**To:** design office
**From:** engineering manager
**Subject:** kick-off, humanoid serving robot with tray

A group of hotels and conference restaurants wants a robot that greets guests, brings drinks and small plates from the bar, and holds them out to be taken. It is a wheeled humanoid robot with a face, a body, two arms with hands, and a serving tray. We plan 30 a year. Each venue's caretaker looks after it with hand tools.

**Serving**
- Carry 5 kg, spread over a tray that takes a 360 mm platter flat, 650 to 900 mm above the floor.
- Standing still, hold the tray out level, at least 120 mm further toward the guest.
- With the tray off, greet and point.
- Face centre 1.2 to 1.5 m up, turning at least 40 degrees each way.

**Getting about**
- While driving with the tray: at most 650 mm wide, 900 long and 1,650 tall. Turn on the spot within a 1.3 m circle.
- At least 250 mm of foot room under the tray's front edge.
- At most 60 kg empty, so that two people can lift it.
- 1 m/s on level floors, laden; 1:12 ramps, slower; 6 mm door sills.
- 8 hours at an average of 60 W from a 25.6 V supply; recharge overnight, unattended.

**Safety**
- It works indoors among guests, finds its own way, and stops short of stairs.
- An emergency stop cuts wheels and arms even if one contact fails.
- Without power it neither rolls down a ramp nor drops the tray.
- A drink spilled over it must not reach the electrics in the base.

**Given**
- Touch display, 13.3 inch, glass 300 x 191 mm, and face display, 10.1 inch, glass 232 x 144 mm. Both have VESA 75 mounts with M4 threads.

**Upkeep**
- Battery and fuses can be reached without taking the body apart.

# The design

### What 5 kg at arm's length asks for

The tray decides most of this robot. It hangs well ahead of the wheels, and it moves further out when a guest is served. The base must also stay short enough for feet. So the load cases are: driving with 5 kg, offering 5 kg at a standstill, an emergency stop, a 1:12 ramp (4.8 degrees), and a guest who leans on the tray or pushes the head. For these I take 56 kg laden.

### A round base on sprung drive wheels

Two driven wheels on the centre line let the robot turn on the spot, and six castors carry the rest. Rigidly mounted drive wheels would lose the floor: at the foot of a 1:12 ramp, with castors 189 mm ahead and behind, they hang 189/12/2 = 7.9 mm in the air. So each wheel trails on a carrier with its pivot 135 mm ahead of the axle. It swings 4 degrees each way, or 9.4 mm.

The pivot stands 88 mm high. Therefore 88/135 = 0.65 of the driving push adds to the wheel's load, which helps on sills. The same share of a braking force comes off it, so the tyres slip before the robot rocks.

A base of 600 mm would stand more firmly, but a wider base catches chair legs sooner. I drew 472 mm, with too little resistance to pushing. The arms are 616 mm wide over all, so 600 mm stays within their width.

Each hub motor gives 5 N m. The ramp needs 56 x 9.81 x 0.083 = 46 N, or 1.9 N m a wheel. Spring-applied brakes of 4 N m give 2 x 4/0.0825 = 97 N without power, about what the tyres can grip.

### Arms that offer the tray level

Fixed arms would be simpler, but then the whole robot must drive at the guest, and it can't point. A tray slide on the chest leaves the hands idle. I give each arm a driven shoulder and elbow, 210 mm apart. When the shoulder swings 40 degrees forward and the elbow opens by the same angle, the tray stays level and moves 210 x sin 40 = 135 mm out and 49 mm up.

Offered, half the load and half the 1.6 kg tray put 3.3 x 9.81 x 0.487 = 15.8 N m on each shoulder. With the arm's own weight that comes to about 21 N m; I allow 23, against 24 rated and 54 peak. The elbow needs about 14 of its 20 N m. Both are bought actuators with an output bearing, encoder and holding brake.

The arms stand well off the body, on hubs 72 mm long. With hubs of 47 mm the raised forearm would pass the torso with only about 2 mm, where a finger can be trapped. The longer ones make that 2 + 25 = 27 mm, against the 25 mm of ISO 13854. The tray's carrier is 436 mm wide to reach both sockets.

The arm's bones are 8 mm plates of 6061-T6, cut flat, with reamed bores for the pilots that centre shoulder and forearm. They carry the load; the covers carry none.

The tray plugs into two sockets on the forearm bars with stainless pins and pulls off forward. Each slot lets its pin float 2 mm to either side, so that the arms needn't be parallel. Ball plungers hold the tray. A sensor in each socket reports the pin, and a broken lead reads as a tray, so the arms then keep moving together.

### A steel spine inside thin shells

Shells that bear the arms would have to be thick and accurate. Instead, a welded column of 40 x 40 x 2 steel tube carries shoulders, neck and screens. Two offered arms load it with 46 N m. At the lower cable port, its weakest section, the modulus is about 1,450 mm³: 32 MPa, against 235. A guest who leans on the offered rim with 70 N adds 70 x 0.7 = 49 N m, which makes 66 MPa; the hole's notch at most triples that, to about 200.

The column stands on four aluminium spacers in an open slot, 26 mm high, through which the lidar looks out. The spacers and the cable conduit hide narrow sectors behind it.

The chassis is 5 mm steel plate and the two decks above it are 5 mm aluminium, all laser-cut.

### Skins for thirty robots a year

The large skins are 3 mm ABS, vacuum formed: one tool each serves the year, and both skirt halves come off the same one. Forming asks for draft, rounded edges and no undercuts, so skirt, torso and head part into front and back halves, with at least 3.5 degrees at the parting. Glued strips back the seams.

Arm covers, hands, and the trim of neck and waist have bosses, hooks and hollows that no simple tool releases. They are sintered from PA12 powder, with 2.2 mm walls on the covers.

### A neck that lets the cable through

A servo on the neck's axis would block the face display's cable. So a hollow spindle with a 24 mm bore runs in two 61806 bearings, and the servo drives it from the side through 32 and 48 teeth. A 2.1 kg head within 0.165 m of the axis has at most 0.06 kg m²; reaching 60 degrees a second in 0.2 s takes 0.31 N m, against 1 rated. The spring pin that keys gear to spindle also strikes two posts at about 52 degrees, beyond the 45 in use.

### Power, leads and stairs

The 25.6 V, 20 Ah battery holds 512 Wh. One contact of the stop button feeds the first drive relay, the other feeds the rest, so either alone cuts the drives and sets the brakes. Arm leads pass through the hollow shoulder actuators, and the motor leads have loops for the wheels' travel.

Eight floor sensors look about 115 mm past the castors. Near stairs the limit is 0.4 m/s: 0.1 s to react and braking at 1.6 m/s² take 40 + 50 = 90 mm. Ballasted, at 60 + 5 = 65 kg laden, the same grip brakes at 1.6 x 56/65 = 1.38 m/s², which takes 40 + 58 = 98 mm.

### Building it and getting back in

The base is built and wired on the open chassis, then closed with deck and shell. Hem, column, skirt and waist ring follow. Each arm is built aside and screwed to its shoulder. Neck, torso and head come next, and the battery and tray last.

The battery slides out at the back after four screws, the fuses lie behind a door with four more, and the lidar comes out from below.

### Check against the brief

- **5 kg on the tray:** met when spread. Heaped at one side, it takes that shoulder above its rated torque.
- **Platter and height:** met; the floor is flat over about 410 mm, and 759 mm up, or 808 offered.
- **Offer:** met, 135 mm. **Greet and point:** met; the arms move singly with the tray off.
- **Face:** met, 1,331 mm up, 45 degrees each way.
- **Size driving:** met, 616 x 800 x 1,495 mm; 616 x 864 with the base of 600 mm. **Turning circle:** met, 1,128 mm. **Foot room:** met, 328 mm; 264 with that base, which reaches 64 mm further forward.
- **Mass:** met. My budget was 45 kg; the pieces add up to about 51. The wider base, bigger battery and ballast may bring that to 60 on the scales, no more.
- **Speed:** met, 1.17 m/s. **Ramp:** met for torque and brakes. I estimate that it rocks at 7.8 degrees carrying and 5.1 offering, so the controller lets it offer only at a standstill, where the inertial sensor reads under 2 degrees. To be tested.
- **Sills:** to be tested. I estimate 240 N of grip, and up to 225 N needed at 8 mm. At 65 kg that becomes 225 x 65/56 = 261 N, too much, but the 6 mm asked for needs only about 207 N with 50 mm castor wheels.
- **8 hours at 60 W:** missed. A new battery has 512 Wh for the 480, but an aged one will fall short, so 25 Ah must go in: 640 Wh, still 512 at 80%. Its bigger bay has to be laid out with the wider base.
- **Recharge:** 20 Ah at 5 A takes about 4 hours through the dock contacts, 25 Ah 5 hours; docking unattended is to be tested, once the dock itself is drawn; the model has only the robot's contacts and docking sensors.
- **Finding its way, stairs:** to be tested.
- **Emergency stop, power loss:** met as designed for the drives, by the two contacts, and on the ramp, by the wheels' spring brakes: 90 N of grip against 53 N at 65 kg. Not shown yet for the tray: the arms' brakes must be specified to hold at least 23 N m at the shoulder and 14 at the elbow. To be tested with one contact bridged, and with the laden tray held out on the arms' brakes.
- **Spills:** to be tested; a foam seal, hem drains and a bedded conduit guard the base. Its top is still open round the lidar, spacers and screw heads, and these gaps must be sealed first.
- **Displays:** met; both glasses have 0.6 mm of room all round, and M4 screws on the VESA 75 pattern. **Battery and fuses:** met, each behind four M4 screws that a hex key opens.

Two weak spots remain. About 55 N at the face tips the empty robot backward, and about 70 N on the rim of the offered tray overturns it. The base must grow to 600 mm, with its castors and floor sensors further out, more travel for the drive wheels and low ballast up to the 60 kg limit, and be tested with pushes at head and tray. Its top must slope outward, because the hem's drains will drip onto it. And the shoulders have almost no spare continuous torque, so the controller must let them rest on their brakes once the tray is out.

The model that follows doesn't have the wider base with its sealed top, the bigger battery and the dock yet. All three must be drawn, and the arms' brakes specified, before we release it to you.

design.py (build123d, millimetres) builds the pieces and their assembly, and ends with product, the parts list, where each made piece names the folder of its shop programs. Part 1 of 4:

FILE: design.py
from functools import cache, partial
from itertools import accumulate
from math import acos, copysign, cos, degrees, exp, hypot, log, pi, radians, sin, sqrt, tan

from build123d import *


# ---------------------------------------------------------------- outer sizes (heights are above the floor)
WALL = 3  # vacuum-formed shells
COVER = 2.2  # printed covers
SEAM = 0.6
GLUE, CEMENT = 0.2, 0.1  # bond lines: adhesive, and solvent cement between flat faces of ABS
DRAFT = 3.5  # at the parting of formed halves
RUN_OUT = 16  # a formed skin runs on past its trim line

BASE_R, BASE_Z0, BASE_Z1 = 236, 33, 190
BASE_DRAFT = 1.2
BASE_EDGE = 9
FACET_Z, FACET_LEAN = 150, 20  # flat at the front of the base
DOT_D, DOT_PITCH, DOT_Z = 13, 27, 164
RIM_R, RIM_HEIGHT = 235, 7
LIDAR_Y, LIDAR_D = -184, 53
HEM_R, HEM_Z0, HEM_Z1 = 236, 216, 256
STEREO_SIZE, STEREO_Z = (53, 23), 236  # the hem's window, with the two lenses of the depth camera

SKIRT_Z0, SKIRT_Z1 = 257, 777
# height above the lower edge, half width, half depth (depths
SKIRT_ROWS = [(-25, 235, 235), (0, 235, 235), (15, 235, 235), (32, 235, 235), (62, 232, 232), (100, 221, 221), (138, 198, 198), (162, 177, 176), (184, 154, 151),
              (218, 134, 128), (262, 127, 116), (305, 134, 118), (360, 151, 127), (415, 165, 133), (458, 169, 134), (486, 161, 127), (503, 145, 115),
              (513, 128, 104), (522, 118, 97), (545, 108, 89)]
WAIST_SIZE = (119, 98)
WAIST_LUG, WAIST_NOTCH = (9, 54), (10, 3.5)  # rib at each joint of the waist ring: width and depth; the notch above it: width and height

CHEST_Z, CHEST_GLASS, CHEST_CORNER = 985, (300, 191), 11
TORSO_Z0, TORSO_FRONT, TORSO_BACK = 799, 135, 116  # depths
# half outlines (x, height above the screen's centre) from the neck round to the waist, by distance from the parting
TORSO_OUTLINE = [(0, 194), (70, 191), (133, 184), (161, 175), (174, 147), (180, 85), (181, -5), (180, -85), (174, -124), (154, -156), (119, -183), (65, -200), (0, -205)]
TORSO_FRONT_ROWS = [
    (45, [(0, 183), (69, 181), (131, 173), (157, 164), (170, 139), (176, 81), (177, -5), (176, -83), (170, -120), (149, -151), (113, -178), (62, -194), (0, -199)]),
    (90, [(0, 154), (68, 153), (126, 149), (152, 141), (166, 121), (172, 71), (173, -5), (172, -77), (166, -111), (144, -140), (107, -165), (58, -182), (0, -188)]),
    (122, [(0, 129), (66, 129), (121, 128), (147, 122), (163, 105), (168, 62), (169, -5), (168, -70), (162, -103), (143, -124), (107, -136), (56, -144), (0, -147)]),
    (TORSO_FRONT, [(0, 116), (65, 116), (118, 116), (141, 112), (156, 97), (161, 58), (162, -5), (161, -66), (156, -97), (140, -113), (108, -118), (55, -118), (0, -118)])]
TORSO_BACK_ROWS = [
    (45, [(0, 185), (69, 182), (130, 173), (156, 163), (169, 138), (175, 81), (176, -5), (175, -83), (169, -120), (149, -151), (113, -178), (62, -194), (0, -199)]),
    (88, [(0, 157), (64, 155), (118, 147), (142, 136), (154, 114), (160, 68), (161, -5), (158, -72), (150, -106), (132, -136), (101, -162), (55, -180), (0, -186)]),
    (108, [(0, 129), (56, 128), (101, 122), (121, 113), (132, 95), (137, 56), (138, -5), (135, -60), (127, -90), (112, -115), (86, -134), (47, -146), (0, -150)]),
    (TORSO_BACK, [(0, 107), (48, 107), (86, 103), (103, 95), (112, 80), (116, 47), (117, -5), (114, -52), (108, -77), (95, -97), (73, -109), (40, -116), (0, -118)])]

NECK_HOLE, COLLAR_SEAM, COLLAR_STEP, COLLAR_GROOVE_Z = 116, (1172, 1187), 0.8, 1196  # the collar's seam in front and at the sides; its groove under the head
COLLAR_R, COLLAR_Z0 = (54.5, 49), 1161  # radius at its foot and at its top
RING_Z = (1146, 1164, 1179)  # neck ring: foot, top in front, top at the sides
POD_D, POD_Y, POD_Z = 30, -73, 1146

HEAD_Z, HEAD_FRONT, HEAD_BACK = 1342, 100, 145  # depths
FACE_Z, FACE_GLASS, FACE_CORNER = 1331, (232, 144), 11
# distance from the parting, half width, top, bottom (from the head's centre), fullness
HEAD_OUTLINE = (155, 153, -152, 2)
HEAD_FRONT_ROWS = [(15, 154, 151, -150, 2), (30, 152, 148, -148, 2.05), (45, 150, 143, -145, 2.1), (60, 147, 136, -140, 2.2), (75, 143, 127, -134, 2.33),
                   (88, 139, 117, -127, 2.5), (96, 135, 109, -122, 2.62), (HEAD_FRONT, 130, 103, -117, 2.7)]
HEAD_BACK_ROWS = [(15, 154, 151, -150, 2), (30, 151, 149, -148, 2), (45, 147, 145, -144, 2), (60, 142, 140, -139, 2), (75, 135, 133, -132, 2), (92, 124, 122, -121, 2),
                  (110, 108, 106, -106, 2), (126, 87, 86, -86, 2), (138, 64, 63, -63, 2), (HEAD_BACK, 42, 42, -42, 2)]
EAR_X, EAR_DROP, EAR_R, EAR_SLOPE, EAR_CURVE = 165, 11, 48, 0.85, 80  # crown, centre under the head's, radius of the crown; slope and radius of the flank

ARM_X, SHOULDER_Z, UPPER_ARM = 254, 1090, 210  # an arm's pieces have x outward from ARM_X; the raised forearm passes the torso with 27 mm, so that no finger is trapped
ELBOW_Z = SHOULDER_Z - UPPER_ARM
FOREARM_DROP, FOREARM = 27, 235  # angle below level, elbow to wrist
# height above the shoulder axis, inner x, outer x, half depth, slant of the row
SHOULDER_ROWS = [(-68, -43, 41, 39, -0.2), (-58, -45, 46, 46, -0.17), (-44, -45, 49, 52, -0.12), (-25, -45, 50, 56, -0.05), (0, -45, 46, 57, 0), (25, -45, 38, 53, 0),
                 (43, -44, 29, 43, 0), (55, -38, 12, 28, 0), (61, -27, -3, 12, 0)]
HOOD, HOOD_SPAN = [(-46.5, 44.5), (-43, 51), (-40, 55), (-36, 58.6), (-33, 60.3), (-33, 61.8), (-37, 60), (-41.5, 56.4), (-45, 52), (-49, 45)], 44  # the shoulder ring's hood: x and radius; angle
SHOULDER_SEAM_X, SHOULDER_SEAM_LEAN = -28, 7
INSERT_SIZE, INSERT_AT, INSERT_LEAN = (66, 56), (41, 0, 3), 15
SLEEVE_SIZE, SLEEVE_X, SLEEVE_CORNER, SLEEVE_TOP = (75, 70), 2, 29, -42
SLEEVE_SEAM_X, SLEEVE_BEVEL_Z, SLEEVE_BEVEL = 36, -154, 19  # the sleeve's front and back lean in toward the elbow from here
SLEEVE_END_Z, SLEEVE_END_LEAN = -177, 4  # its flanks end over the elbow in a land of 1 mm or more
ELBOW_R, TONGUE_X, ELBOW_SEAM = 45, (-22, 3), (1.6, 3)
# distance from the elbow, middle x, half width, half height
FOREARM_ROWS = [(26, 0, 42, 33), (44, -1, 48, 42), (68, -1, 51, 46), (105, -2, 49, 45), (145, -4, 43, 41), (190, -6, 37, 36), (FOREARM, -8, 33, 32)]
PLUG_D, PLUG_RIM, PLUG_AT, PLUG_SEAT = 28, 1.5, 54, -46.5
STRIP_TOP, STRIP_END = -62, -183  # its lower end is blunt
# distance from the wrist, inner x, outer x, bottom, top
PALM_ROWS = [(1, -35, 19, -27, 27), (14, -36, 21, -28, 29), (34, -33, 23, -28, 29), (60, -24, 28, -29, 34), (85, -6, 30, -27, 40), (104, 6, 29, -22, 42), (113, 12, 24, -12, 34)]
# each digit: radius, then its joints (x, ahead of the elbow, below the elbow)
DIGITS = [(12.5, [(-1, 240, 104), (-1, 280, 101), (-3, 318, 110), (-3, 340, 114)]),
          (11, [(14, 288, 113), (16, 346, 125), (1, 370, 143), (-17, 376, 150)]),
          (11, [(16, 286, 130), (13, 340, 149), (-8, 358, 163), (-29, 360, 164)]),
          (10.5, [(11, 278, 145), (3, 324, 167), (-22, 338, 175), (-49, 338, 172)]),
          (9.5, [(4, 262, 153), (-9, 298, 173), (-29, 308, 171), (-47, 310, 165)])]

TRAY_R, TRAY_Y, TRAY_Z, TRAY_HEIGHT = 212, -352, 756, 29
TRAY_DRAFT = 2.6

# ---------------------------------------------------------------- inner sizes
CLEAR = {3: 3.4, 4: 4.5, 5: 5.5, 6: 6.6, 8: 9, 10: 10.5}  # clearance holes by thread
THIN, THICK, BAR = 3, 5, 8  # plates; the arms' bars and the shoulder plates
EDGE_BREAK = 0.3  # on both faces of the chassis and the tray's carrier, which a hand meets; they are drawn square
SHEET = 2  # folded steel; the inner bend radius is one thickness


def pairs(*points):
    """Each point and its twin on the other side of the robot."""
    return [(side * x, *rest) for x, *rest in points for side in (1, -1)]


def circle_of(count, diameter, start=45):
    return [(diameter / 2 * cos(radians(start + 360 * k / count)), diameter / 2 * sin(radians(start + 360 * k / count))) for k in range(count)]


CASTOR_D, CASTOR_WIDTH, CASTOR_TRAIL, CASTOR_HEIGHT = 50, 38, 12, 66
CASTORS = [(0, -189), *pairs((152, -113), (152, 113)), (0, 189)]
WHEEL_D, WHEEL_WIDTH, WHEEL_X = 165, 45, 170
BRAKE, BRAKE_HUB = (84, 28), (30, 8)  # on the hub motor's outer side; the rotor's hub reaches into it
AXLE_Z, AXLE_D, AXLE_FLATS, AXLE_END = WHEEL_D / 2, 16, 12, 97
AXLE_NUT, AXLE_THREAD = (24, 8), 16  # ISO 4035 M16 x 1.5 draws the axle's shoulder against the carrier: flats and height; length of the thread
CHASSIS_R, CHASSIS_Z, CHASSIS_TOP = 226, CASTOR_HEIGHT, CASTOR_HEIGHT + THICK
DECK_R, DECK_HALF, DECK_TOP = 215, 144, BASE_Z1 - WALL
DECK_Z = DECK_TOP - THICK
PILLAR_D, PILLAR_LENGTH, PILLARS = 16, DECK_Z - CHASSIS_TOP, pairs((52, -140), (92, -88), (128, 48), (128, 120))
# Each drive wheel trails on a swinging carrier. The pivot stands 88 above the floor and 135 ahead, so 0.65 of the push adds to the wheel's load, and 0.65 of a braking force comes off it.
PIVOT_Y, PIVOT_Z, BUMP, DROOP = -135, 88, 4, 4  # degrees up and down: 9.4 mm each way at the axle
CARRIER_X, CARRIER_BAR, CARRIER_NOSE, CARRIER_RELIEF_Z = 125, (34, 28), 14, 83  # between its pivot and its jaws it is cut away to this height
JAW_Z, JAW_WIDTH = AXLE_Z - AXLE_D / 2 + 0.3, 48
CARRIER_TOP, CAP_SCREWS, AXLE_SLOT = JAW_Z + CARRIER_BAR[1], [(0, 16), (0, -16)], AXLE_FLATS + 0.1
PIVOT, PIVOT_THREAD, PIVOT_HEAD, PIVOT_PLAY = (12, 40), (10, 16), (18, 8), 0.2  # shoulder screw ISO 7379, and the carrier's end play on it
BUSH, BUSH_FLANGE = (14, 12), (20, 1)  # flanged plain bush
BLOCK_SIZE, BLOCK_SCREWS, BLOCK_DOWELS = (28, 34, 28), [(0, 11), (0, -11)], pairs((9, 0))
BLOCK_X = CARRIER_X - (CARRIER_BAR[0] + PIVOT_PLAY + BLOCK_SIZE[0]) / 2 - BUSH_FLANGE[1]
BLOCK_PILOT = PIVOT[1] - CARRIER_BAR[0] - 2 * BUSH_FLANGE[1] - PIVOT_PLAY  # the screw's shoulder reaches so far into the pivot block
STOP_PAD = (30, 16, 5)  # rubber; the carrier comes down on its rear edge
STOP_PAD_Y = PIVOT_Y + (PIVOT_Z - (PIVOT_Z - CARRIER_RELIEF_Z) / cos(radians(DROOP)) - CHASSIS_TOP - STOP_PAD[2]) / tan(radians(DROOP)) - STOP_PAD[1] / 2
SEATS, SEAT_FLANGE, SEAT_SLEEVE, SEAT_NOSE, SEAT_SPIGOT, SEAT_PLAY = pairs((CARRIER_X, 0)), (32, 2), (25, 6), 16, (16, 4), 0.3
# a spring's two seats meet at the end of the travel
SEAT_LENGTH = (DECK_Z - PIVOT_Z - (SEAT_NOSE / 2 - PIVOT_Y) * sin(radians(BUMP)) - (CARRIER_TOP - PIVOT_Z) * cos(radians(BUMP))) / (1 + cos(radians(BUMP)))
# 55 N as fitted: with its own weight a drive wheel at rest presses with 94 N, and the castors keep 65% of the laden weight. It eases off as the robot rocks, so as not to push it over
SPRING_WIRE, SPRING_D, SPRING_COILS, SPRING_FREE, SPRING_FITTED = 2.8, 32, 6, 88.5, DECK_Z - CARRIER_TOP - 2 * SEAT_FLANGE[1]
TAP_DEPTH = {4: 12, 6: 14}  # in the ends of pillars and stays

ANGLE_WIDTH, ANGLE_FOOT, ANGLE_HOLE = 20, 26, 17
ANGLE_SIZES = {"short": (30, 20), "tall": (60, 50)}  # height, height of the nut
CLINCH = (5.4, 0.9, 7.9, 2)  # self-clinching nut M4: diameter and height of its shank, and of its body
BATTERY_SIZE, BATTERY_Y, BATTERY_HANDLE = (230, 168, 88), 29, (110, 24, 8)  # 3.4 litres, 150 Wh a litre
RAIL_SIZE, RAIL_X = (14, 170, 13), 55  # they lift the battery over the rear castor's nut
BATTERY_Z = CHASSIS_TOP + SHEET + RAIL_SIZE[2]
BATTERY_EARS = pairs((126, 180, CHASSIS_TOP + ANGLE_SIZES["short"][1]))
CRADLE_Y, CRADLE_WIDTH, CRADLE_LENGTH, CRADLE_HEIGHT, CRADLE_STOP = BATTERY_Y - 6, BATTERY_SIZE[0] + 1 + 2 * SHEET, 110, 44, 90
CRADLE_FLARE, CRADLE_FLARE_Z, CRADLE_FLARE_TURN = 14, 16, 25  # each side ends in a tab that is bent outward
CRADLE_SCREWS, RAIL_Y, RAIL_SEAT = pairs((RAIL_X, 24), (RAIL_X, 96)), 12, 3  # from the cradle's stop; the same screws hold the rails
CONNECTOR, CONNECTOR_REACH, CONNECTOR_FLANGE = (44, 14), 18, (76, 20, 3)  # the battery slides onto it: body, its length each side of the stop, flange
CONNECTOR_Z, CONNECTOR_SCREWS, CONNECTOR_WINDOW = 101, pairs((31, 0)), (46, 16)
HATCH_SIZE, HATCH_Z, HATCH_CORNER = (274, 98), 128, 10
HATCH_SCREWS = [(x, y, DECK_Z - ANGLE_SIZES["short"][1]) for x, y, z in BATTERY_EARS]
HATCH_SEATS = HATCH_SCREWS + [(x, y + 2, z) for x, y, z in BATTERY_EARS]  # the lower two screws hold the battery's ears as well
DOOR_SIZE, DOOR_Z, DOOR_CORNER, DOOR_SCREWS = (190, 100), 325, 14, pairs((84, 39), (84, -39))  # in the skirt's back, over the power board's fuses
DOOR_FRAME, DOOR_WINDOW, DOOR_WINDOW_CORNER, DOOR_BOSS = (214, 124), (174, 84), 24, (10, 9)
PANEL_Y, PANEL_Z, PANEL_WELL = 218, 315, (108, 46)  # in that door
SOCKET_AT, RELEASE_AT, SWITCH_AT = PANEL = [(32 * k, PANEL_Y, PANEL_Z) for k in (-1, 0, 1)]
DRIVER_SIZE, DRIVER_AT, STUD = (130, 97, 31), (0, -58), 6  # STUD: the standoffs' male ends
DRIVER_SOCKETS = {"left": (56, 6), "right": (-56, 6), "supply": (32, 38), "brakes": (14, 38), "bus": (-32, 38)}
BOARD_SIZE, BOARD_Y, BOARD_STANDOFF, BOARD_HOLES = (176, 100, 1.6), 130, 10, [*pairs((83, 45), (83, -45)), (2, -41)]
BOARD_CORNER, BOARD_FUSES = 3, pairs((56, 24))  # the holders of the wheels' and the main fuse each have a peg
BOARD_POSTS = [(x, BOARD_Y + y) for x, y in BOARD_HOLES]
BOARD_PLUGS = {"battery": (-72, 32), "wheels": (72, 32), "left arm": (48, -9), "right arm": (34, -9), "neck": (22, -9), "charge": (-70, -10), "dock": (-58, -25),
               "release": (-56, -43), "switch": (-42, -43), "logic": (-28, -43), "stop": (-12, -43), "control": (26.5, -43), "brakes": (58, -43)}
SENSOR_BOARD_SIZE, SENSOR_BOARD_AT = (96, 40, 14), (0, -96)  # it hangs under the top deck
SHOE_SIZE, SHOE_R, SHOE_TURNS, SHOE_WELL, SHOE_SCREWS = (54, 40, 45), 199, (27, -27, 153, -153), (22, 26), pairs((20, 0))  # under the chassis, between the castors: the front pair first
SHOE_Z, SHOE_WALL, SHOE_FLOOR = CHASSIS_Z - SHOE_SIZE[2], 2, 11.2
CONTACT, CONTACT_SHANK, CONTACT_TAP, CONTACT_Y = (26, 3), (10, 8), 6, -7  # in the front shoes
# Each shoe has two floor sensors. The eight spots lie 115 mm ahead of or behind every castor, and the outer ones 50 mm outside the castors' track.
FLOOR_SENSOR, FLOOR_SENSOR_AT, FLOOR_SENSOR_SPLAY, FLOOR_SENSOR_DIP = (8, 20), (22, -16, 6), 40, 16
LIDAR_BASE, LIDAR_HEAD, LIDAR_HOLES = (56, 56, 16), 31, pairs((23, 23), (23, -23))
LIDAR_WINDOW, LIDAR_WINDOW_Y = (72, 60), -138  # in the chassis: the lidar is unscrewed from below, and comes out through it
SHELL_SCREWS = pairs((105, -135), (75, 120))
SPACER_D, SPACERS, TRUNK_D, CONDUIT = 20, pairs((55, 55), (55, -55)), 32, (40, 2)
FLOOR_R, FLOOR_Z = 226, HEM_Z0 + WALL
FLOOR_TOP, SPACER_LENGTH = FLOOR_Z + THICK, FLOOR_Z - DECK_TOP
CONDUIT_LENGTH, BOARD_Z = SPACER_LENGTH - 0.2, FLOOR_TOP + BOARD_STANDOFF
SHELL_HOLE, DOT_HOLE = 5.5, 11  # the shells' screws have room for the plastic to grow
WASHER = (11, 4, 1)  # rubber, captive on those screws
HEM_DRAFT, HEM_SCREWS, DRAINS = 2.6, circle_of(4, 330), circle_of(4, 450, 0)
HEM_SEAL = (3, 1.5)  # foam strip on the hem's rim; the skirt presses it to 1
SKIRT_BRACKET_R, SKIRT_BRACKET_TURNS = SKIRT_ROWS[1][1] - WALL - 0.4, (145, -145, 35, -35)  # from +y: the front pair first
STEREO_SCREWS = pairs((20, -205))
# the modules on the skirt floor: size, and place
NAVIGATOR, CONVERTER, SMALL_CONVERTER = FLOOR_MODULES = [((130, 100, 42), Location((156, 0, FLOOR_TOP), (0, 0, -90))), ((74, 74, 32), Pos(-140, 0, FLOOR_TOP)), ((46, 32, 18), Pos(0, -110, FLOOR_TOP))]
FLANGE = 6  # from a module's case to its screws
FLOOR_WINDOW, FLOOR_WINDOWS = 76, [*pairs((42, 134), (78, -160)), (-160, -78), (-160, 78)]
LEAD_SOCKET = (9, 4)  # keyed round socket on a bought unit: diameter and height
LAP, LAP_WALL, LAP_SCREW_Y, LAP_BOSS = 16, 3, 11, (8, 8)  # a joining strip reaches so far under each half of a shell
SKIRT_STRIPS, SKIRT_STRIP_SCREWS = ((4, 270), (270.4, 508)), ((50, 215), (330, 460))  # heights above the skirt's lower edge
SKIRT_STRIP_TIP, TORSO_STRIP_TIP = (127, 500), 128  # where hip and belly lean in, a strip ends blunt at this x; the skirt's above this height
TORSO_STRIP, TORSO_STRIP_SCREW, YOKE_STRIP = (-172, 70), -155, (62, 141)  # heights from the chest screen's centre; where the strip over each shoulder starts, in x and z
HEAD_STRIP = (10, 58)  # x of its ends, at the crown and at the chin

TUBE, TUBE_WALL, COLUMN_Z0, COLUMN_Z1 = 40, 2, FLOOR_TOP + THICK, 1085
COLUMN_PORT, COLUMN_PORTS = 28, (340, 960)  # cable holes through the front and rear walls
FOOT, GUSSET = 140, (45, 70)
WAIST_TAB, WAIST_TAB_TOP, WAIST_SCREW_Y, SKIRT_BLOCK = (32, 68), 765, 76, (60, 10)
WAIST_BOSSES, WAIST_WELL, WAIST_WELL_WALL, WAIST_SEAT_Y = pairs((110, 783)), (6.4, 60), 1.8, -14  # the wells of the screws that join the ring's halves: diameter and length
BEAM_Z, SHOULDER_PLATE_X, SHOULDER_PLATE_R = 1020, 155, 43
TAB_SIZE, STAY_X, STAY_D = (160, 20), 70, 12
FRONT_TABS, BACK_TABS = (905, 1051), (885, 1073)
STAY_LENGTH = TORSO_BACK - WALL - TUBE / 2 - THIN
CHEST_SOCKET, FACE_SOCKET = -75, -20  # below the screens' centres
SCREEN_DEPTH, SCREEN_PAD, VESA = 19, 3.5, pairs((37.5, 37.5), (37.5, -37.5))  # VESA MIS-D 75, M4
BOSS_D, BOSS_LENGTH, INSERT_HOLE = 14, SCREEN_DEPTH - WALL - CEMENT, (5, 10)
CHEST_BOSSES, FACE_BOSSES = pairs((90, 105), (90, -106)), pairs((38, 84), (38, -84))
COMPUTER_SIZE, COMPUTER_FOOT = (100, 64, 22), 5
SPEAKER_SIZE, SPEAKERS, STOP_Z = (52, 32), pairs((66, 950)), 1030
STOP_HOLE = 22.3  # IEC 60947-5-1
GRILLE = [(0, 0), *circle_of(6, 16, 0), *circle_of(12, 32, 0)]

NECK_PLATE_TOP = COLUMN_Z1 + THICK
NECK_BEARING = (30, 42, 7)  # 61806
HOUSING_D, HOUSING_HEIGHT, HOUSING_FLANGE, HOUSING_RECESS, HOUSING_SCREWS = 50, 45, (68, 6), 6, circle_of(3, 59, -90)
SPINDLE_Z0, SPINDLE_Z1, SPINDLE_BORE, SPINDLE_WAIST, SPINDLE_FLANGE, SPINDLE_SCREWS = 1092, 1226, 24, 34, (50, 8), circle_of(4, 41)
BEARING_SEAT, JOURNAL = NECK_BEARING[1] - 0.02, NECK_BEARING[0] + 0.01  # N7 and k5
HOUSING_BORE, GEAR_PLAY = 38.4, 0.05
CIRCLIP_GROOVE = (28.6, 1.6)  # DIN 471, 30 x 1.5
MODULE, GEAR_TEETH, PINION_TEETH, BACKLASH = 1, 48, 32, 0.15  # the mesh is set by shifting the housing and the servo on their screws
GEAR_Z, GEAR_BOSS, GEAR_WIDTH, GEAR_HUB = NECK_PLATE_TOP + HOUSING_HEIGHT, (33, 1), 10, (45, 11)
GEAR_HEIGHT = GEAR_BOSS[1] + GEAR_WIDTH + GEAR_HUB[1]
PEG_Z, PEG, PEG_WALL, PEG_TAPER, PEG_SLOT = GEAR_Z + GEAR_HEIGHT - GEAR_HUB[1] / 2, (6, 30), 1.2, 1.3, 0.72  # spring pin ISO 8752 through the gear's hub and the spindle's wall; its free end is the stop
SERVO_Y, SERVO_Z, SERVO_EARS = MODULE * (GEAR_TEETH + PINION_TEETH) / 2, NECK_PLATE_TOP + 35, [(-34.85, 5), (-34.85, -5), (14.65, 5), (14.65, -5)]
SERVO_SOCKETS = [(-4, 10, -21), (-16, 10, -21)]  # power and bus
SPLINE_D, HORN, HORN_TOP, HORN_SCREWS = 5.9, (20, 3), 17, circle_of(4, 14)  # disc horn for a 25-tooth servo spline, four M3
PINION_Z, PINION_WIDTH, PINION_RECESS, PINION_BORE = 12, 8, HORN[0] + 0.1, 7
NECK_POSTS, NECK_POST_D, NECK_POST_LENGTH, NECK_POST_SPIGOT = pairs((38.5, -17)), 14, 67, (8, 4)  # they carry the neck ring and stop the peg at 52 degrees
CAMERA_D, CAMERA_LENGTH, CAMERA_Z = 10, 20, 1149
BRACKET_SIZE, BRACKET_Y, COLLAR_SCREWS = (100, 113, 200), SCREEN_DEPTH - HEAD_FRONT, pairs((38, 0))
HEAD_STAYS, HEAD_STAY_LENGTH = pairs((26, HEAD_Z)), HEAD_BACK - WALL - BRACKET_Y - THIN

SHOULDER_CASE, SHOULDER_OUTPUT, SHOULDER_BORE = (80, 64), (50, 6), 16  # size 17, 100:1
SHOULDER_CASE_SCREWS, HUB_SCREWS, PILOT, PILOT_PLAY = circle_of(4, 68), circle_of(4, 37), (24, 3), 0.06
SHOULDER_SPIGOT, ELBOW_SPIGOT, SPIGOT_PLAY = 56, 38, 0.3  # the holes that centre the actuators' cases
DOWEL, DOWEL_HOLE = (4, 10), 4.05  # ISO 2338, pressed half way into one piece; the reamed hole that slips over it. An actuator's output always has the slip hole, so that no press loads its bearing
SHOULDER_DOWEL, HUB_DOWEL, ELBOW_DOWEL, FOREARM_DOWEL = (0, 34), (0, 18.5), (0, -23.5), (0, 11.5)
SHOULDER_SOCKETS, ELBOW_OUTLET = [(0, -30), *pairs((24, 10))], 9  # power and bus on the case's back; the elbow's outlet is on top, so far from the back
UPPER_BAR_X, UPPER_BAR_WIDTH, UPPER_BAR_EYES = -21, 44, (25, 30)
HUB_X = SHOULDER_PLATE_X + SHOULDER_OUTPUT[1] - ARM_X
HUB_LENGTH, SHOULDER_HOLE = UPPER_BAR_X - HUB_X, 64  # the torso stands 3 mm off the shoulder ring's tube, and 28 off the cap
RING_TUBE, RING_PILOT, RING_SCREWS, RING_EAR = (58, 52), (SHOULDER_SPIGOT - 0.4, 4), pairs((35, 0)), (12, 3)  # the shoulder ring is centred in the plate that centres the actuator
OUTER_CAP_SCREWS, INNER_CAP_SCREWS, SLEEVE_BOSS_Z, SLEEVE_LUG_Z = pairs((19, 0)), pairs((14, -32)), -52, -168
INSERT_RECESS, INSERT_FLOOR, INSERT_HOLLOW = 1.5, 2.5, 6.2
HOOK_AT, HOOK_SIZE, HOOK_BARB = 20, (8, 1), 0.7  # the insert's two snap hooks: outer face, width and thickness, barb
ELBOW_CASE, ELBOW_OUTPUT, ELBOW_PILOT = (57, 44), (34, 13), (10, 7)  # the gear head of a right-angle unit, 192:1
SENSOR_SOCKET, SENSOR_KEY, SENSOR_PLUG = (6, 7), (1.2, 0.8), (9, 7.5)  # keyed socket in the face of the elbow's pilot, and the tray sensor's right-angle plug
BARREL_X, BARREL_NECK, BARREL, BARREL_SOCKET_Y = 8, (32, 50), (40, 130), -12  # its motor, brake and encoder stand up inside the sleeve: diameters, and heights above the elbow
CHEEK_SCREW_Y, CHEEK_SEAT = 16, 5
ELBOW_CASE_SCREWS, ELBOW_OUTPUT_SCREWS = circle_of(4, 47), circle_of(4, 23)
FOREARM_BAR_X = UPPER_BAR_X + BAR - ELBOW_OUTPUT[1] - BAR
FOREARM_BAR_EYE, FOREARM_BAR_WIDTHS, FOREARM_BAR_LENGTH = 21, (30, 22), 326
CHEEK_SLOT, CHEEK_NOTCH = (FOREARM_BAR_WIDTHS[0] + 0.4, 27), (6, 18)  # width, and how far from the elbow's axis its blunt lip ends
FOREARM_SCREWS, HAND_SCREWS, SOCKET_SCREWS = (90, 205), (250, 268), (288, 314)  # distances from the elbow
CARRIER_PLATE, TRAY_BAR_D, TRAY_BAR_FLAT, TRAY_BAR_LENGTH, TRAY_PIN = 4, 16, 2, 85, (12, 45)
TAPE, TAPE_PRESSED, TAPE_PITCH = (19, 190, 1.2), 1, 122  # foam tape lets the tray grow on its carrier
TRAY_PLATE_Z = TRAY_Z - TAPE_PRESSED - CARRIER_PLATE
TRAY_BAR_Z, TRAY_BAR_SCREWS = TRAY_PLATE_Z - TRAY_BAR_D / 2 + TRAY_BAR_FLAT, (16, 68)
PLUNGER, PLUNGER_BALL, PLUNGER_STROKE = (6, 14), 3.5, 1  # ball plunger M6 x 14; the pair holds the tray with about 25 N
SOCKET_SIZE, SOCKET_Y, SOCKET_DEPTH, SOCKET_TOP = (22, 84, 25), -332, 45.5, 9.5  # its mouth is at SOCKET_Y; its top is SOCKET_TOP above the slot
SOCKET_SLOT, SOCKET_LEAD = (16, 12.1), 1  # each pin floats 2 mm to either side, so that the arms need not be parallel
# The tray sensor is set flush with the slot's floor, 0.5 mm from the pin; on stainless steel it is sure to 0.81 x 0.7 x 2.5 = 1.4 mm.
TRAY_SENSOR, TRAY_SENSOR_Z, SENSOR_CLAMP, SENSOR_CLAMP_Y = (4, 27), -1.5, (3, 10), 64
TRAY_BAR_X = ARM_X + FOREARM_BAR_X - SOCKET_SIZE[0] / 2
SOCKET_HOLES = [(-s * cos(radians(FOREARM_DROP)) - SOCKET_Y, ELBOW_Z - s * sin(radians(FOREARM_DROP)) - TRAY_BAR_Z) for s in SOCKET_SCREWS]
COUNTERSINK, TRAY_PIN_PLAY, TRAY_PIN_LEAD, TRAY_PULL, TRAY_ROOM = 9.2, 0.1, (1.5, 3), 260, 3
PIN_NECK, PIN_NECK_SPAN, PIN_FLANK = 9.5, (8, 36), 30  # a pin bears only at its root and on its head; the ball sits on the head's flank
PIN_RAMP = (TRAY_PIN[0] - TRAY_PIN_PLAY - PIN_NECK) / 2 / tan(radians(PIN_FLANK))
DETENT_AT, PLUNGER_PRESSED = 36.5, 0.2  # from the socket's mouth; stroke used up with the tray home
BALL_DROP = PIN_NECK / 2 + (DETENT_AT - PIN_NECK_SPAN[1]) * tan(radians(PIN_FLANK)) + PLUNGER_BALL / 2 * (1 / cos(radians(PIN_FLANK)) - 1)  # from the pin's axis to the seated ball's top
PILOT_HOLE = {2.9: 2.3, 3.5: 2.8}  # for thread-forming screws in nylon


# ---------------------------------------------------------------- sculpted skins
UP, DOWN = (Align.CENTER, Align.CENTER, Align.MIN), (Align.CENTER, Align.CENTER, Align.MAX)


def smooth(points, knots, count, closed=False):
    """Points at even steps along the spline through the given ones."""
    curve = Edge.make_spline(points, periodic=closed, parameters=knots).geom_adaptor()
    return [Vector(curve.Value(knots[-1] * k / count)) for k in range(count + (not closed))]


def chords(points):
    return [0, *accumulate((b - a).length for a, b in zip(points, points[1:]))]


def oval(u0, u1, v0, v1, fullness=2, count=24, start=0.25):
    """An outline between these limits: fullness 2 is an ellipse, 3 is nearly a rounded square."""
    turns = [2 * pi * (k + start) / count for k in range(count)]
    reach = [(abs(sin(t)) ** fullness + abs(cos(t)) ** fullness) ** (-1 / fullness) for t in turns]
    return [((u0 + u1 + (u1 - u0) * r * sin(t)) / 2, (v0 + v1 + (v1 - v0) * r * cos(t)) / 2) for t, r in zip(turns, reach)]


def inset(net, wall, closed, shut):
    """The net of points one wall further in. A shut end keeps a wall; an open end runs out past the skin."""
    rows, count = len(net), len(net[0])
    along = lambda i, k: (net[min(i + 1, rows - 1)][k] - net[max(i - 1, 0)][k]).normalized()
    across = lambda i, k: net[i][(k + 1) % count] - net[i][k - 1] if closed else net[i][min(k + 1, count - 1)] - net[i][max(k - 1, 0)]
    middle = net[rows // 2]
    sense = copysign(1, along(rows // 2, count // 2).cross(across(rows // 2, count // 2)).dot(sum(middle, Vector()) / count - middle[count // 2]))
    inner = [[p + along(i, k).cross(across(i, k)).normalized() * (sense * wall) for k, p in enumerate(row)] for i, row in enumerate(net)]
    for i, neighbour, is_shut in ((0, 1, shut[0]), (rows - 1, rows - 2, shut[1])):
        a, b, c = net[i][0], net[i][count // 3], net[i][2 * count // 3]
        way = (b - a).cross(c - a).normalized()
        way *= copysign(1, way.dot(net[neighbour][0] - a))
        level = wall if is_shut else -wall
        inner[i] = [p + along(i, k) * ((level - way.dot(p - a)) / way.dot(along(i, k))) for k, p in enumerate(inner[i])]
    return inner


def sculpt(rows, wall=0, shut=(False, False), closed=True, steps=20):
    """A smooth solid lofted through rows of points; with a wall, the room inside it."""
    knots = [0, *accumulate(sum((q - p).length for p, q in zip(a, b)) / len(a) for a, b in zip(rows, rows[1:]))]
    net = [list(row) for row in zip(*(smooth(list(column), knots, steps) for column in zip(*rows)))]
    wires = []
    for row in inset(net, wall, closed, shut) if wall else net:
        outline = Edge.make_spline(row, periodic=closed, parameters=list(range(len(row) + closed)))
        wires.append(Wire([outline] if closed else [outline, Edge.make_line(row[-1], row[0])]))
    return Solid.make_loft(wires)


def flared(row, side):
    """The row beyond the parting that carries a half shell's draft on."""
    ways = [(row[(k + 1) % len(row)] - row[k - 1]).cross(Vector(0, 1, 0)).normalized() for k in range(len(row))]
    sense = copysign(1, ways[0].dot(row[0]))
    return [p + w * (sense * RUN_OUT * tan(radians(DRAFT))) - Vector(0, side * RUN_OUT, 0) for p, w in zip(row, ways)]


@cache
def skirt_skin(wall=0):
    """The front half of the skirt: half ellipses whose flanks run straight, at 1.5 times the draft angle, through the parting."""
    rows = []
    for z, a, b in SKIRT_ROWS:
        start = 1.5 * radians(DRAFT) * b / a
        first = -(RUN_OUT + 6) / b
        row = []
        for k in range(29):
            t = first + (pi - 2 * first) * k / 28
            u = min(t, pi - t)
            x, y = (a * cos(u), b * sin(u)) if u > start else (a * (cos(start) + (start - u) * sin(start)), b * (sin(start) - (start - u) * cos(start)))
            row.append(Vector(copysign(x, pi / 2 - t), -y, z))
        rows.append(row)
    return sculpt(rows, wall, closed=False, steps=48)


@cache
def torso_skin(side, wall=0):
    """The torso's front (side -1) or back (side 1), about the chest screen's centre."""
    ring = lambda y, half: [Vector(x, side * y, z) for x, z in half + [(-x, z) for x, z in half[-2:0:-1]]]
    knots = chords(ring(0, TORSO_OUTLINE) + ring(0, TORSO_OUTLINE)[:1])
    rows = [smooth(ring(y, half), knots, 72, True) for y, half in [(0, TORSO_OUTLINE), *(TORSO_FRONT_ROWS if side < 0 else TORSO_BACK_ROWS)]]
    rows = [[(p + Vector(-twin.X, twin.Y, twin.Z)) / 2 for p, twin in zip(row, row[:1] + row[:0:-1])] for row in rows]  # left and right alike
    return sculpt([flared(rows[0], side), *rows], wall, (False, True))


@cache
def head_skin(side, wall=0):
    """The head's front (side -1) or back (side 1), with half of each ear blended in."""
    blend = lambda a, b, soft: soft * log(exp(a / soft) + exp(b / soft))
    rows = []
    for y, half, top, bottom, fullness in [(0, *HEAD_OUTLINE), *(HEAD_FRONT_ROWS if side < 0 else HEAD_BACK_ROWS)]:
        row = []
        for x, z in oval(-half, half, bottom, top, fullness, 80, 0.5):
            flank = blend(hypot(y, z + EAR_DROP) - EAR_R, 0, 5)
            ear = EAR_X - y * tan(radians(DRAFT)) - EAR_SLOPE * flank - flank**2 / (2 * EAR_CURVE)
            row.append(Vector(copysign(blend(abs(x), ear, 1.5), x) if abs(x) > 100 else x, side * y, z))
        rows.append(row)
    return sculpt([flared(rows[0], side), *rows], wall, (False, True), steps=24)


@cache
def shoulder_skin(wall=0):
    rows = [[Vector(x, y, z + slant * x) for x, y in oval(x0, x1, -depth, depth, 2.7)] for z, x0, x1, depth, slant in SHOULDER_ROWS]
    return sculpt(rows, wall, (True, True))


@cache
def forearm_skin(wall=0):
    rows = [[Vector(x, -s, z) for x, z in oval(mid - a, mid + a, -b, b, 2.1)] for s, mid, a, b in FOREARM_ROWS]
    return sculpt(rows, wall, steps=16)


def capsule(start, end, radius):
    """A round-ended rod between two points."""
    length = (end - start).length
    with BuildPart() as segment:
        with BuildSketch(Plane(start, x_dir=end - start, z_dir=(end - start).cross(Vector(0.2, 0.1, 1)))):
            with Locations((length / 2, 0)):
                SlotCenterToCenter(length, 2 * radius)
            split(bisect_by=Plane.XZ)
        revolve(axis=Axis(start, end - start))
    return segment.part


# ---------------------------------------------------------------- features that many pieces share
def holes(diameter, places, depth=None):
    with Locations(*places):
        Hole(diameter / 2, depth)


def facing(at, way):
    """The place of something whose z axis points that way."""
    return Plane(at, z_dir=way).location


def rods(diameter, length, places, way, mode=Mode.ADD):
    """Round bosses or bores that start at these places and run that way."""
    with Locations(*[facing(at, way) for at in places]):
        Cylinder(diameter / 2, length, align=UP, mode=mode)


def tap_drilled(thread, depth, places, way):
    """Blind tapped holes: the thread, and below it the tap drill's run-out."""
    core = {4: 3.3, 6: 5}[thread]
    rods(thread, depth, places, way, Mode.SUBTRACT)
    rods(core, depth + thread / 2, places, way, Mode.SUBTRACT)


def led_in(diameter, depth, places):
    """Flat-bottomed seats that sink into these places, each with a 0.5 mm lead-in."""
    with Locations(*places):
        Cylinder(diameter / 2, depth, align=DOWN, mode=Mode.SUBTRACT)
        Cone(diameter / 2, diameter / 2 + 0.5, 0.5, align=DOWN, mode=Mode.SUBTRACT)


def turned(outline):
    """A round piece from its half section of (radius, z) corners."""
    with BuildPart() as piece:
        with BuildSketch(Plane.XZ):
            Polygon(*outline, align=None)
        revolve(axis=Axis.Z)
    return piece.part


def folded_angle(width, foot, height, thickness=SHEET, bend=SHEET):
    """An L of sheet: the outer corner is the x axis, the foot runs to -y and the upright to +z."""
    with BuildPart() as angle:
        with BuildSketch(Plane.YZ) as section:
            Polygon((0, 0), (0, height), (-thickness, height), (-thickness, thickness), (-foot, thickness), (-foot, 0), align=None)
            fillet(section.vertices().sort_by_distance((0, 0, 0))[0], bend + thickness)
            fillet(section.vertices().sort_by_distance((-thickness, thickness, 0))[0], bend)
        extrude(amount=width / 2, both=True)
    return angle.part


def pan_skin(radius, depth, draft, corner, wall):
    """A drafted pan that stands on z = 0 and has that radius at its rim; it runs on past the rim."""
    slope = tan(radians(draft))
    with BuildPart() as pan:
        with BuildSketch(Plane.XZ) as section:
            Polygon((0, wall), (radius - wall - (depth - wall) * slope, wall), (radius - wall + RUN_OUT * slope, depth + RUN_OUT), (0, depth + RUN_OUT), align=None)
            fillet(section.vertices().group_by(Axis.Y)[0].sort_by(Axis.X)[-1], corner - wall)
        revolve(axis=Axis.Z)
    return pan.part


# ---------------------------------------------------------------- base frame and suspension
def angle_foot(x, y):
    return x, y - ANGLE_HOLE


def module_screws(size, at):
    return [(at[0] + side * (size[0] / 2 + FLANGE), at[1]) for side in (1, -1)]


def on(frame, *points):
    return [(frame * Pos(at)).position for at in points]


def on_each(frames, places):
    """Where these places on each of the frames lie, seen from above."""
    return [(round(at.X, 2), round(at.Y, 2)) for frame in frames for at in on(frame, *places)]


SHOES = [Rot(0, 0, turn) * Pos(0, -SHOE_R) for turn in SHOE_TURNS]
BLOCKS = [Location((side * BLOCK_X, PIVOT_Y, 0), (0, 0, 90 - 90 * side)) for side in (1, -1)]


def make_chassis_plate():
    with BuildPart() as plate:
        with BuildSketch() as outline:
            Circle(CHASSIS_R)
            with Locations(*pairs((DECK_HALF + 50, 0))):
                RectangleRounded(100, WHEEL_D + 7, 6, mode=Mode.SUBTRACT)  # wheel openings
            with Locations(*pairs((CARRIER_X + 12, 0))):
                RectangleRounded(82, JAW_WIDTH + 10, 6, mode=Mode.SUBTRACT)  # the axle clamps and nuts dip in here
            with Locations(*pairs((AXLE_END, 0))):
                RectangleRounded(56, 24, 10, mode=Mode.SUBTRACT)  # and the motors' leads here
            fillet([v for v in outline.vertices() if hypot(v.X, v.Y) > CHASSIS_R - 1 and abs(v.Y) > 1], 6)
            with Locations(*SHOES):
                RectangleRounded(*[size + 2 * SHOE_WALL + 0.6 for size in SHOE_WELL], 7.3, mode=Mode.SUBTRACT)
            with Locations((0, LIDAR_WINDOW_Y)):
                RectangleRounded(*LIDAR_WINDOW, 8, mode=Mode.SUBTRACT)
        extrude(amount=THICK)
        holes(CLEAR[10], CASTORS)
        holes(CLEAR[6], PILLARS + on_each(BLOCKS, BLOCK_SCREWS))
        holes(DOWEL_HOLE, on_each(BLOCKS, BLOCK_DOWELS))
        holes(CLEAR[4], on_each(SHOES, SHOE_SCREWS))
        holes(4, module_screws(DRIVER_SIZE, DRIVER_AT) + [(x, CRADLE_Y + y) for x, y in CRADLE_SCREWS] + [angle_foot(x, y) for x, y, z in BATTERY_EARS])
        holes(7, [(x, LIDAR_Y + y) for x, y in LIDAR_HOLES[2:]])  # a driver reaches the lidar's front screws through these, and its rear ones through the window
    return plate.part


FLOOR_SENSOR_SEATS = [Location(at, (0, 0, copysign(FLOOR_SENSOR_SPLAY, at[0]))) * Rot(90 + FLOOR_SENSOR_DIP, 0, 0) for at in pairs(FLOOR_SENSOR_AT)]


def make_sensor_shoe():
    """It stands on z = 0 and looks along -y. Its well rises through the chassis as a collar, which locates it and guards the leads."""
    with BuildPart() as shoe:
        with BuildSketch():
            RectangleRounded(*SHOE_SIZE[:2], 10)
        extrude(amount=SHOE_SIZE[2])
        with BuildSketch():
            RectangleRounded(*[size + 2 * SHOE_WALL for size in SHOE_WELL], 7)
        extrude(amount=SHOE_SIZE[2] + THICK + 1)
        chamfer(shoe.edges().group_by(Axis.Z)[-1], 0.6)
        with BuildSketch(Plane.XY.offset(SHOE_FLOOR)):
            RectangleRounded(*SHOE_WELL, 5)
        extrude(amount=SHOE_SIZE[2], mode=Mode.SUBTRACT)
        holes(PILOT_HOLE[3.5], [(x, y, SHOE_SIZE[2]) for x, y in SHOE_SCREWS], 16)
        holes(CONTACT_SHANK[0] + 0.4, [(0, CONTACT_Y)], CONTACT_SHANK[1] + 0.2)
        holes(CLEAR[4], [(0, CONTACT_Y)])
        with Locations(*[seat * Pos(0, 0, -FLOOR_SENSOR[1] - 6) for seat in FLOOR_SENSOR_SEATS]):
            Cylinder(FLOOR_SENSOR[0] / 2 + 0.1, 2 * FLOOR_SENSOR[1], align=UP, mode=Mode.SUBTRACT)
    return shoe.part


def make_dock_contact():
    """The dock's sprung finger rides up onto its face. The screw that holds it also holds its lead's ring terminal."""
    (head, height), (shank, length) = CONTACT, CONTACT_SHANK
    with BuildPart() as contact:
        add(turned([(0, -height), (head / 2 - 2, -height), (head / 2, 2 - height), (head / 2, 0), (shank / 2, 0), (shank / 2, length - 0.5), (shank / 2 - 0.5, length), (0, length)]))
        tap_drilled(4, CONTACT_TAP, [(0, 0, length)], (0, 0, -1))
    return contact.part


def make_top_deck():
    with BuildPart() as deck:
        with BuildSketch() as outline:
            Circle(DECK_R)
            Rectangle(2 * DECK_HALF, 2 * DECK_R + 2, mode=Mode.INTERSECT)
            with Locations((0, LIDAR_Y)):  # open seat for the lidar's head
                Circle(LIDAR_D / 2 + 1, mode=Mode.SUBTRACT)
                Rectangle(30, LIDAR_D, align=(Align.CENTER, Align.MAX), mode=Mode.SUBTRACT)
            fillet([v for v in outline.vertices() if abs(v.X) > DECK_HALF - 1], 10)
        extrude(amount=THICK)
        holes(TRUNK_D, [(0, 0)])
        holes(CLEAR[8], SPACERS)
        holes(SEAT_SPIGOT[0] + SEAT_PLAY, SEATS)
        holes(CLEAR[6], PILLARS)
        holes(4, SHELL_SCREWS + [angle_foot(x, y) for x, y, z in HATCH_SCREWS])
        holes(3, [(x, LIDAR_Y + y) for x, y in LIDAR_HOLES] + module_screws(SENSOR_BOARD_SIZE, SENSOR_BOARD_AT))
    return deck.part

def make_power_board():
    with BuildPart() as board:
        with BuildSketch():
            RectangleRounded(*BOARD_SIZE[:2], BOARD_CORNER)
        extrude(amount=BOARD_SIZE[2])
        holes(3.2, BOARD_HOLES)
        holes(2.4, BOARD_FUSES)
    return board.part


def tapped_rod(diameter, length, thread):
    with BuildPart() as rod:
        Cylinder(diameter / 2, length, align=UP)
        chamfer(rod.edges().filter_by(GeomType.CIRCLE), 0.5)
        tap_drilled(thread, TAP_DEPTH[thread], [(0, 0, 0)], (0, 0, 1))
        tap_drilled(thread, TAP_DEPTH[thread], [(0, 0, length)], (0, 0, -1))
    return rod.part


def make_pillar():
    return tapped_rod(PILLAR_D, PILLAR_LENGTH, 6)


def make_spring_seat():
    """Its flange lies on z = 0, and its spigot below. The sleeve tapers, so that the spring can lean as the carrier swings."""
    (flange, height), (sleeve, straight), (spigot, depth) = SEAT_FLANGE, SEAT_SLEEVE, SEAT_SPIGOT
    return turned([(0, -depth), (spigot / 2 - 0.5, -depth), (spigot / 2, 0.5 - depth), (spigot / 2, 0), (flange / 2, 0), (flange / 2, height), (sleeve / 2, height), (sleeve / 2, height + straight),
                   (SEAT_NOSE / 2, SEAT_LENGTH), (0, SEAT_LENGTH)])


def make_wheel_carrier():
    """Its origin is on the wheel's axle. The slot takes the axle's flats, and is 0.3 shallower than the axle."""
    (width, height), jaw, pivot = CARRIER_BAR, JAW_Z - AXLE_Z, PIVOT_Z - AXLE_Z
    with BuildPart() as carrier:
        with Locations((0, JAW_WIDTH / 2, jaw)):
            Box(width, JAW_WIDTH / 2 - PIVOT_Y + CARRIER_NOSE, height, align=(Align.CENTER, Align.MAX, Align.MIN))
        with Locations((0, -JAW_WIDTH / 2, jaw)):
            Box(width, -JAW_WIDTH / 2 - PIVOT_Y - CARRIER_NOSE, CARRIER_RELIEF_Z - JAW_Z, align=(Align.CENTER, Align.MAX, Align.MIN), mode=Mode.SUBTRACT)
        with Locations((0, 0, AXLE_D / 2)):
            Box(width, AXLE_SLOT, AXLE_D, align=DOWN, mode=Mode.SUBTRACT)
        led_in(BUSH[0], width, [facing((side * width / 2, PIVOT_Y, pivot), (side, 0, 0)) for side in (1, -1)])  # for the bushes, H7
        led_in(SEAT_SPIGOT[0] + SEAT_PLAY, SEAT_SPIGOT[1] + 0.5, [(0, 0, jaw + height)])
        tap_drilled(6, TAP_DEPTH[6], [(x, y, jaw) for x, y in CAP_SCREWS], (0, 0, 1))
    return carrier.part


def make_pivot_block():
    """It stands on z = 0. The pivot screw's shoulder is centred in its +x face."""
    face, axis = BLOCK_SIZE[0] / 2, PIVOT_Z - CHASSIS_TOP
    with BuildPart() as block:
        Box(*BLOCK_SIZE, align=UP)
        led_in(PIVOT[0] + 0.02, BLOCK_PILOT, [facing((face, 0, axis), (1, 0, 0))])
        rods(PIVOT_THREAD[0], BLOCK_SIZE[0], [(face, 0, axis)], (-1, 0, 0), Mode.SUBTRACT)
        tap_drilled(6, TAP_DEPTH[6], BLOCK_SCREWS, (0, 0, 1))
        rods(DOWEL[0], DOWEL[1] / 2 + 2, BLOCK_DOWELS, (0, 0, 1), Mode.SUBTRACT)
    return block.part


def make_axle_cap():
    with BuildPart() as cap:
        with BuildSketch():
            RectangleRounded(CARRIER_BAR[0], JAW_WIDTH + 2, 3)
        extrude(amount=THICK)
        holes(CLEAR[6], CAP_SCREWS)
    return cap.part


def ring(outer, inner, height):
    with BuildPart() as piece:
        Cylinder(outer / 2, height, align=UP)
        Hole(inner / 2)
    return piece.part


def make_stop_pad():
    with BuildPart() as pad:
        with BuildSketch():
            RectangleRounded(*STOP_PAD[:2], 3)
        extrude(amount=STOP_PAD[2])
    return pad.part


def make_suspension_spring():
    return ring(SPRING_D, SPRING_D - 2 * SPRING_WIRE, SPRING_FITTED)


def make_slot_spacer():
    with BuildPart() as spacer:
        Cylinder(SPACER_D / 2, SPACER_LENGTH, align=UP)
        chamfer(spacer.edges().filter_by(GeomType.CIRCLE), 0.5)
        Hole(8 / 2)
    return spacer.part


def make_cable_conduit():
    return ring(CONDUIT[0], CONDUIT[0] - 2 * CONDUIT[1], CONDUIT_LENGTH)


def fixing_angle(size):
    height, nut = ANGLE_SIZES[size]
    with BuildPart() as angle:
        add(folded_angle(ANGLE_WIDTH, ANGLE_FOOT, height))
        holes(CLEAR[4], [angle_foot(0, 0)])
        rods(CLINCH[0], SHEET, [(0, 0, nut)], (0, -1, 0), Mode.SUBTRACT)
    return angle.part


def make_fixing_angle():
    return fixing_angle("short")


def make_skirt_bracket():
    return fixing_angle("tall")


def make_battery_cradle():
    """A tray with two sides, a flared mouth and a front stop, which carries the connector; the stop's inner face is y = 0."""
    with BuildPart() as cradle:
        with BuildSketch(Plane.XY.offset(CRADLE_FLARE_Z)):
            with BuildLine():
                ends = []
                for radius in (SHEET, 2 * SHEET):
                    bend = JernArc((CRADLE_WIDTH / 2 + SHEET - radius, CRADLE_LENGTH + SHEET), (0, 1), radius, -CRADLE_FLARE_TURN)
                    ends.append((PolarLine(bend @ 0, SHEET, -90) @ 1, PolarLine(bend @ 1, CRADLE_FLARE, 90 - CRADLE_FLARE_TURN) @ 1))
                for outer, inner in zip(*ends):
                    Line(outer, inner)
            make_face()
            mirror(about=Plane.YZ)
        extrude(amount=CRADLE_HEIGHT - CRADLE_FLARE_Z)
        with BuildSketch(Plane.XZ.offset(-CRADLE_LENGTH)) as section:
            Rectangle(CRADLE_WIDTH, CRADLE_HEIGHT, align=(Align.CENTER, Align.MIN))
            fillet(section.vertices().group_by(Axis.Y)[0], 2 * SHEET)
            with Locations((0, SHEET)):
                RectangleRounded(CRADLE_WIDTH - 2 * SHEET, 2 * CRADLE_HEIGHT, SHEET, align=(Align.CENTER, Align.MIN), mode=Mode.SUBTRACT)
        extrude(amount=CRADLE_LENGTH - 3 * SHEET)
        with Locations(Location((0, -SHEET, 0), (0, 0, 180))):
            add(folded_angle(CRADLE_STOP, 5 * SHEET, CRADLE_HEIGHT))
        holes(CLEAR[4], CRADLE_SCREWS)
        with BuildSketch(Plane.XZ), Locations((0, CONNECTOR_Z - CHASSIS_TOP)):
            RectangleRounded(*CONNECTOR_WINDOW, 2)
            with Locations(*CONNECTOR_SCREWS):
                Circle(CLINCH[0] / 2)
        extrude(amount=SHEET, mode=Mode.SUBTRACT)
    return cradle.part


def make_battery_rail():
    """It lies in the cradle, with the cradle's origin at z = -SHEET; behind the cradle it steps down to the chassis and ends in a ramp."""
    (width, length, height), heel = RAIL_SIZE, CRADLE_LENGTH + 1
    seats = [(0, y, height) for x, y in CRADLE_SCREWS[::2]]
    with BuildPart() as rail:
        with BuildSketch(Plane.YZ):
            Polygon((RAIL_Y, 0), (heel, 0), (heel, -SHEET), (RAIL_Y + length, -SHEET), (RAIL_Y + length, height - 4), (RAIL_Y + length - 8, height), (RAIL_Y, height), align=None)
        extrude(amount=width / 2, both=True)
        with Locations(*seats):
            CounterBoreHole(CLEAR[4] / 2, 8.5 / 2, height - RAIL_SEAT)
    return rail.part


def skirt_bracket_places():
    return [Rot(0, 0, turn) * Pos(0, SKIRT_BRACKET_R, FLOOR_TOP) for turn in SKIRT_BRACKET_TURNS]


FLOOR_MODULE_SCREWS = [at for size, place in FLOOR_MODULES for at in on_each([place], module_screws(size, (0, 0)))]


def make_skirt_floor():
    with BuildPart() as floor:
        with BuildSketch():
            Circle(FLOOR_R)
            with Locations(*DRAINS):
                Circle(7, mode=Mode.SUBTRACT)
            with Locations(*FLOOR_WINDOWS):
                Circle(FLOOR_WINDOW / 2, mode=Mode.SUBTRACT)
        extrude(amount=THICK)
        holes(TRUNK_D, [(0, 0)])
        holes(CLEAR[8], SPACERS)
        holes(4, HEM_SCREWS + STEREO_SCREWS + FLOOR_MODULE_SCREWS + on_each(skirt_bracket_places(), [angle_foot(0, 0)]))
        holes(3, BOARD_POSTS)
    return floor.part


# ---------------------------------------------------------------- base shells
FACET = Plane((0, (FACET_Z - BASE_Z0) * tan(radians(BASE_DRAFT)) - BASE_R, FACET_Z - BASE_Z0), x_dir=(1, 0, 0), z_dir=(0, -cos(radians(FACET_LEAN)), sin(radians(FACET_LEAN))))
DOTS = [FACET.location * Pos(k * DOT_PITCH, (DOT_Z - FACET_Z) / cos(radians(FACET_LEAN))) for k in (-1, 0, 1)]
# holes in the base shell's top: for the lidar, conduit, spacers, the frame's screw heads and its own screws
BASE_SHELL_HOLES = [(LIDAR_D + 3, [(0, LIDAR_Y)]), (CONDUIT[0] + 1, [(0, 0)]), (SPACER_D + 2, SPACERS), (13, PILLARS), (SHELL_HOLE, SHELL_SCREWS)]
HEM_HOLES = [(CONDUIT[0] + 1, [(0, 0)]), (SPACER_D + 2, SPACERS), (SHELL_HOLE, HEM_SCREWS + DRAINS + BOARD_POSTS)]  # the standoffs' studs dip into theirs


@cache
def base_skin(wall=0):
    """The base's outer body, about the middle of its lower edge; it runs on below that edge."""
    slope, top, mitre = tan(radians(BASE_DRAFT)), BASE_Z1 - BASE_Z0, wall * tan(pi / 8)
    edge = BASE_R - (top - BASE_EDGE) * slope
    with BuildPart() as skin:
        with BuildSketch(Plane.XZ) as section:
            Polygon((0, -RUN_OUT), (BASE_R - wall + RUN_OUT * slope, -RUN_OUT), (edge - wall, top - BASE_EDGE - mitre), (edge - BASE_EDGE - mitre, top - wall), (0, top - wall), align=None)
            fillet([v for v in section.vertices() if v.X > 1 and v.Y > 1], 7 - wall)
        revolve(axis=Axis.Z)
        split(bisect_by=FACET.offset(-wall), keep=Keep.BOTTOM)
    return skin.part


def hatch_prism(gap):
    with BuildPart() as prism:
        with BuildSketch(Plane.XZ.offset(-BASE_R - 5)):
            with Locations((0, HATCH_Z - BASE_Z0)):
                RectangleRounded(HATCH_SIZE[0] - 2 * gap, HATCH_SIZE[1] - 2 * gap, HATCH_CORNER - gap)
        extrude(amount=80)
    return prism.part


def make_base_shell():
    with BuildPart() as shell:
        add(base_skin())
        add(base_skin(WALL), mode=Mode.SUBTRACT)
        split(bisect_by=Plane.XY)
        for diameter, places in BASE_SHELL_HOLES:
            holes(diameter, places)
        with Locations(*DOTS):
            Cylinder(DOT_HOLE / 2, 4 * WALL, mode=Mode.SUBTRACT)
        add(hatch_prism(0), mode=Mode.SUBTRACT)
    return shell.part


def make_battery_hatch():
    screws = [(x, y, z - BASE_Z0) for x, y, z in HATCH_SEATS]
    with BuildPart() as hatch:
        add(base_skin())
        add(base_skin(COVER), mode=Mode.SUBTRACT)
        rods(13, BASE_R, screws, (0, 1, 0))
        add(base_skin(), mode=Mode.INTERSECT)
        add(hatch_prism(SEAM + 0.2), mode=Mode.INTERSECT)
        rods(CLEAR[4], 10, screws, (0, 1, 0), Mode.SUBTRACT)
        rods(8.5, 40, [(x, y + 4, z) for x, y, z in screws], (0, 1, 0), Mode.SUBTRACT)
        with BuildSketch(Plane.XZ.offset(-BASE_R)):  # vents
            with Locations((0, HATCH_Z - BASE_Z0)), GridLocations(12, 60, 13, 2):
                SlotOverall(16, 4, rotation=90)
        extrude(amount=20, mode=Mode.SUBTRACT)
    return hatch.part


def hem_skin(wall=0):
    return pan_skin(HEM_R, HEM_Z1 - HEM_Z0, HEM_DRAFT, WALL + 3, wall)


def make_hem_band():
    with BuildPart() as hem:
        add(hem_skin())
        add(hem_skin(WALL), mode=Mode.SUBTRACT)
        split(bisect_by=Plane.XY.offset(HEM_Z1 - HEM_Z0), keep=Keep.BOTTOM)
        for diameter, places in HEM_HOLES:
            holes(diameter, places)
        with BuildSketch(Plane.XZ.offset(HEM_R + 1)):
            with Locations((0, STEREO_Z - HEM_Z0)):
                SlotOverall(*STEREO_SIZE)
        extrude(amount=-9, mode=Mode.SUBTRACT)
    return hem.part


# ---------------------------------------------------------------- column weldment
def square_tube(length):
    with BuildPart() as tube:
        with BuildSketch():
            RectangleRounded(TUBE, TUBE, 2 * TUBE_WALL)
            RectangleRounded(TUBE - 2 * TUBE_WALL, TUBE - 2 * TUBE_WALL, TUBE_WALL, mode=Mode.SUBTRACT)
        extrude(amount=length)
    return tube.part


def make_column():
    with BuildPart() as column:
        add(square_tube(COLUMN_Z1 - COLUMN_Z0))
        rods(COLUMN_PORT, TUBE, [(0, -TUBE / 2, z - COLUMN_Z0) for z in COLUMN_PORTS], (0, 1, 0), Mode.SUBTRACT)
    return column.part


def make_shoulder_beam():
    return square_tube(SHOULDER_PLATE_X - TUBE / 2)


def make_column_foot():
    with BuildPart() as foot:
        with BuildSketch():
            RectangleRounded(FOOT, FOOT, 12)
        extrude(amount=THICK)
        holes(TRUNK_D, [(0, 0)])
        holes(CLEAR[8], SPACERS)
    return foot.part


def make_gusset():
    reach, height = GUSSET
    with BuildPart() as gusset:
        with BuildSketch():
            Polygon((6, 0), (reach, 0), (reach, 6), (6, height), (0, height), (0, 6), align=None)
        extrude(amount=THIN)
    return gusset.part
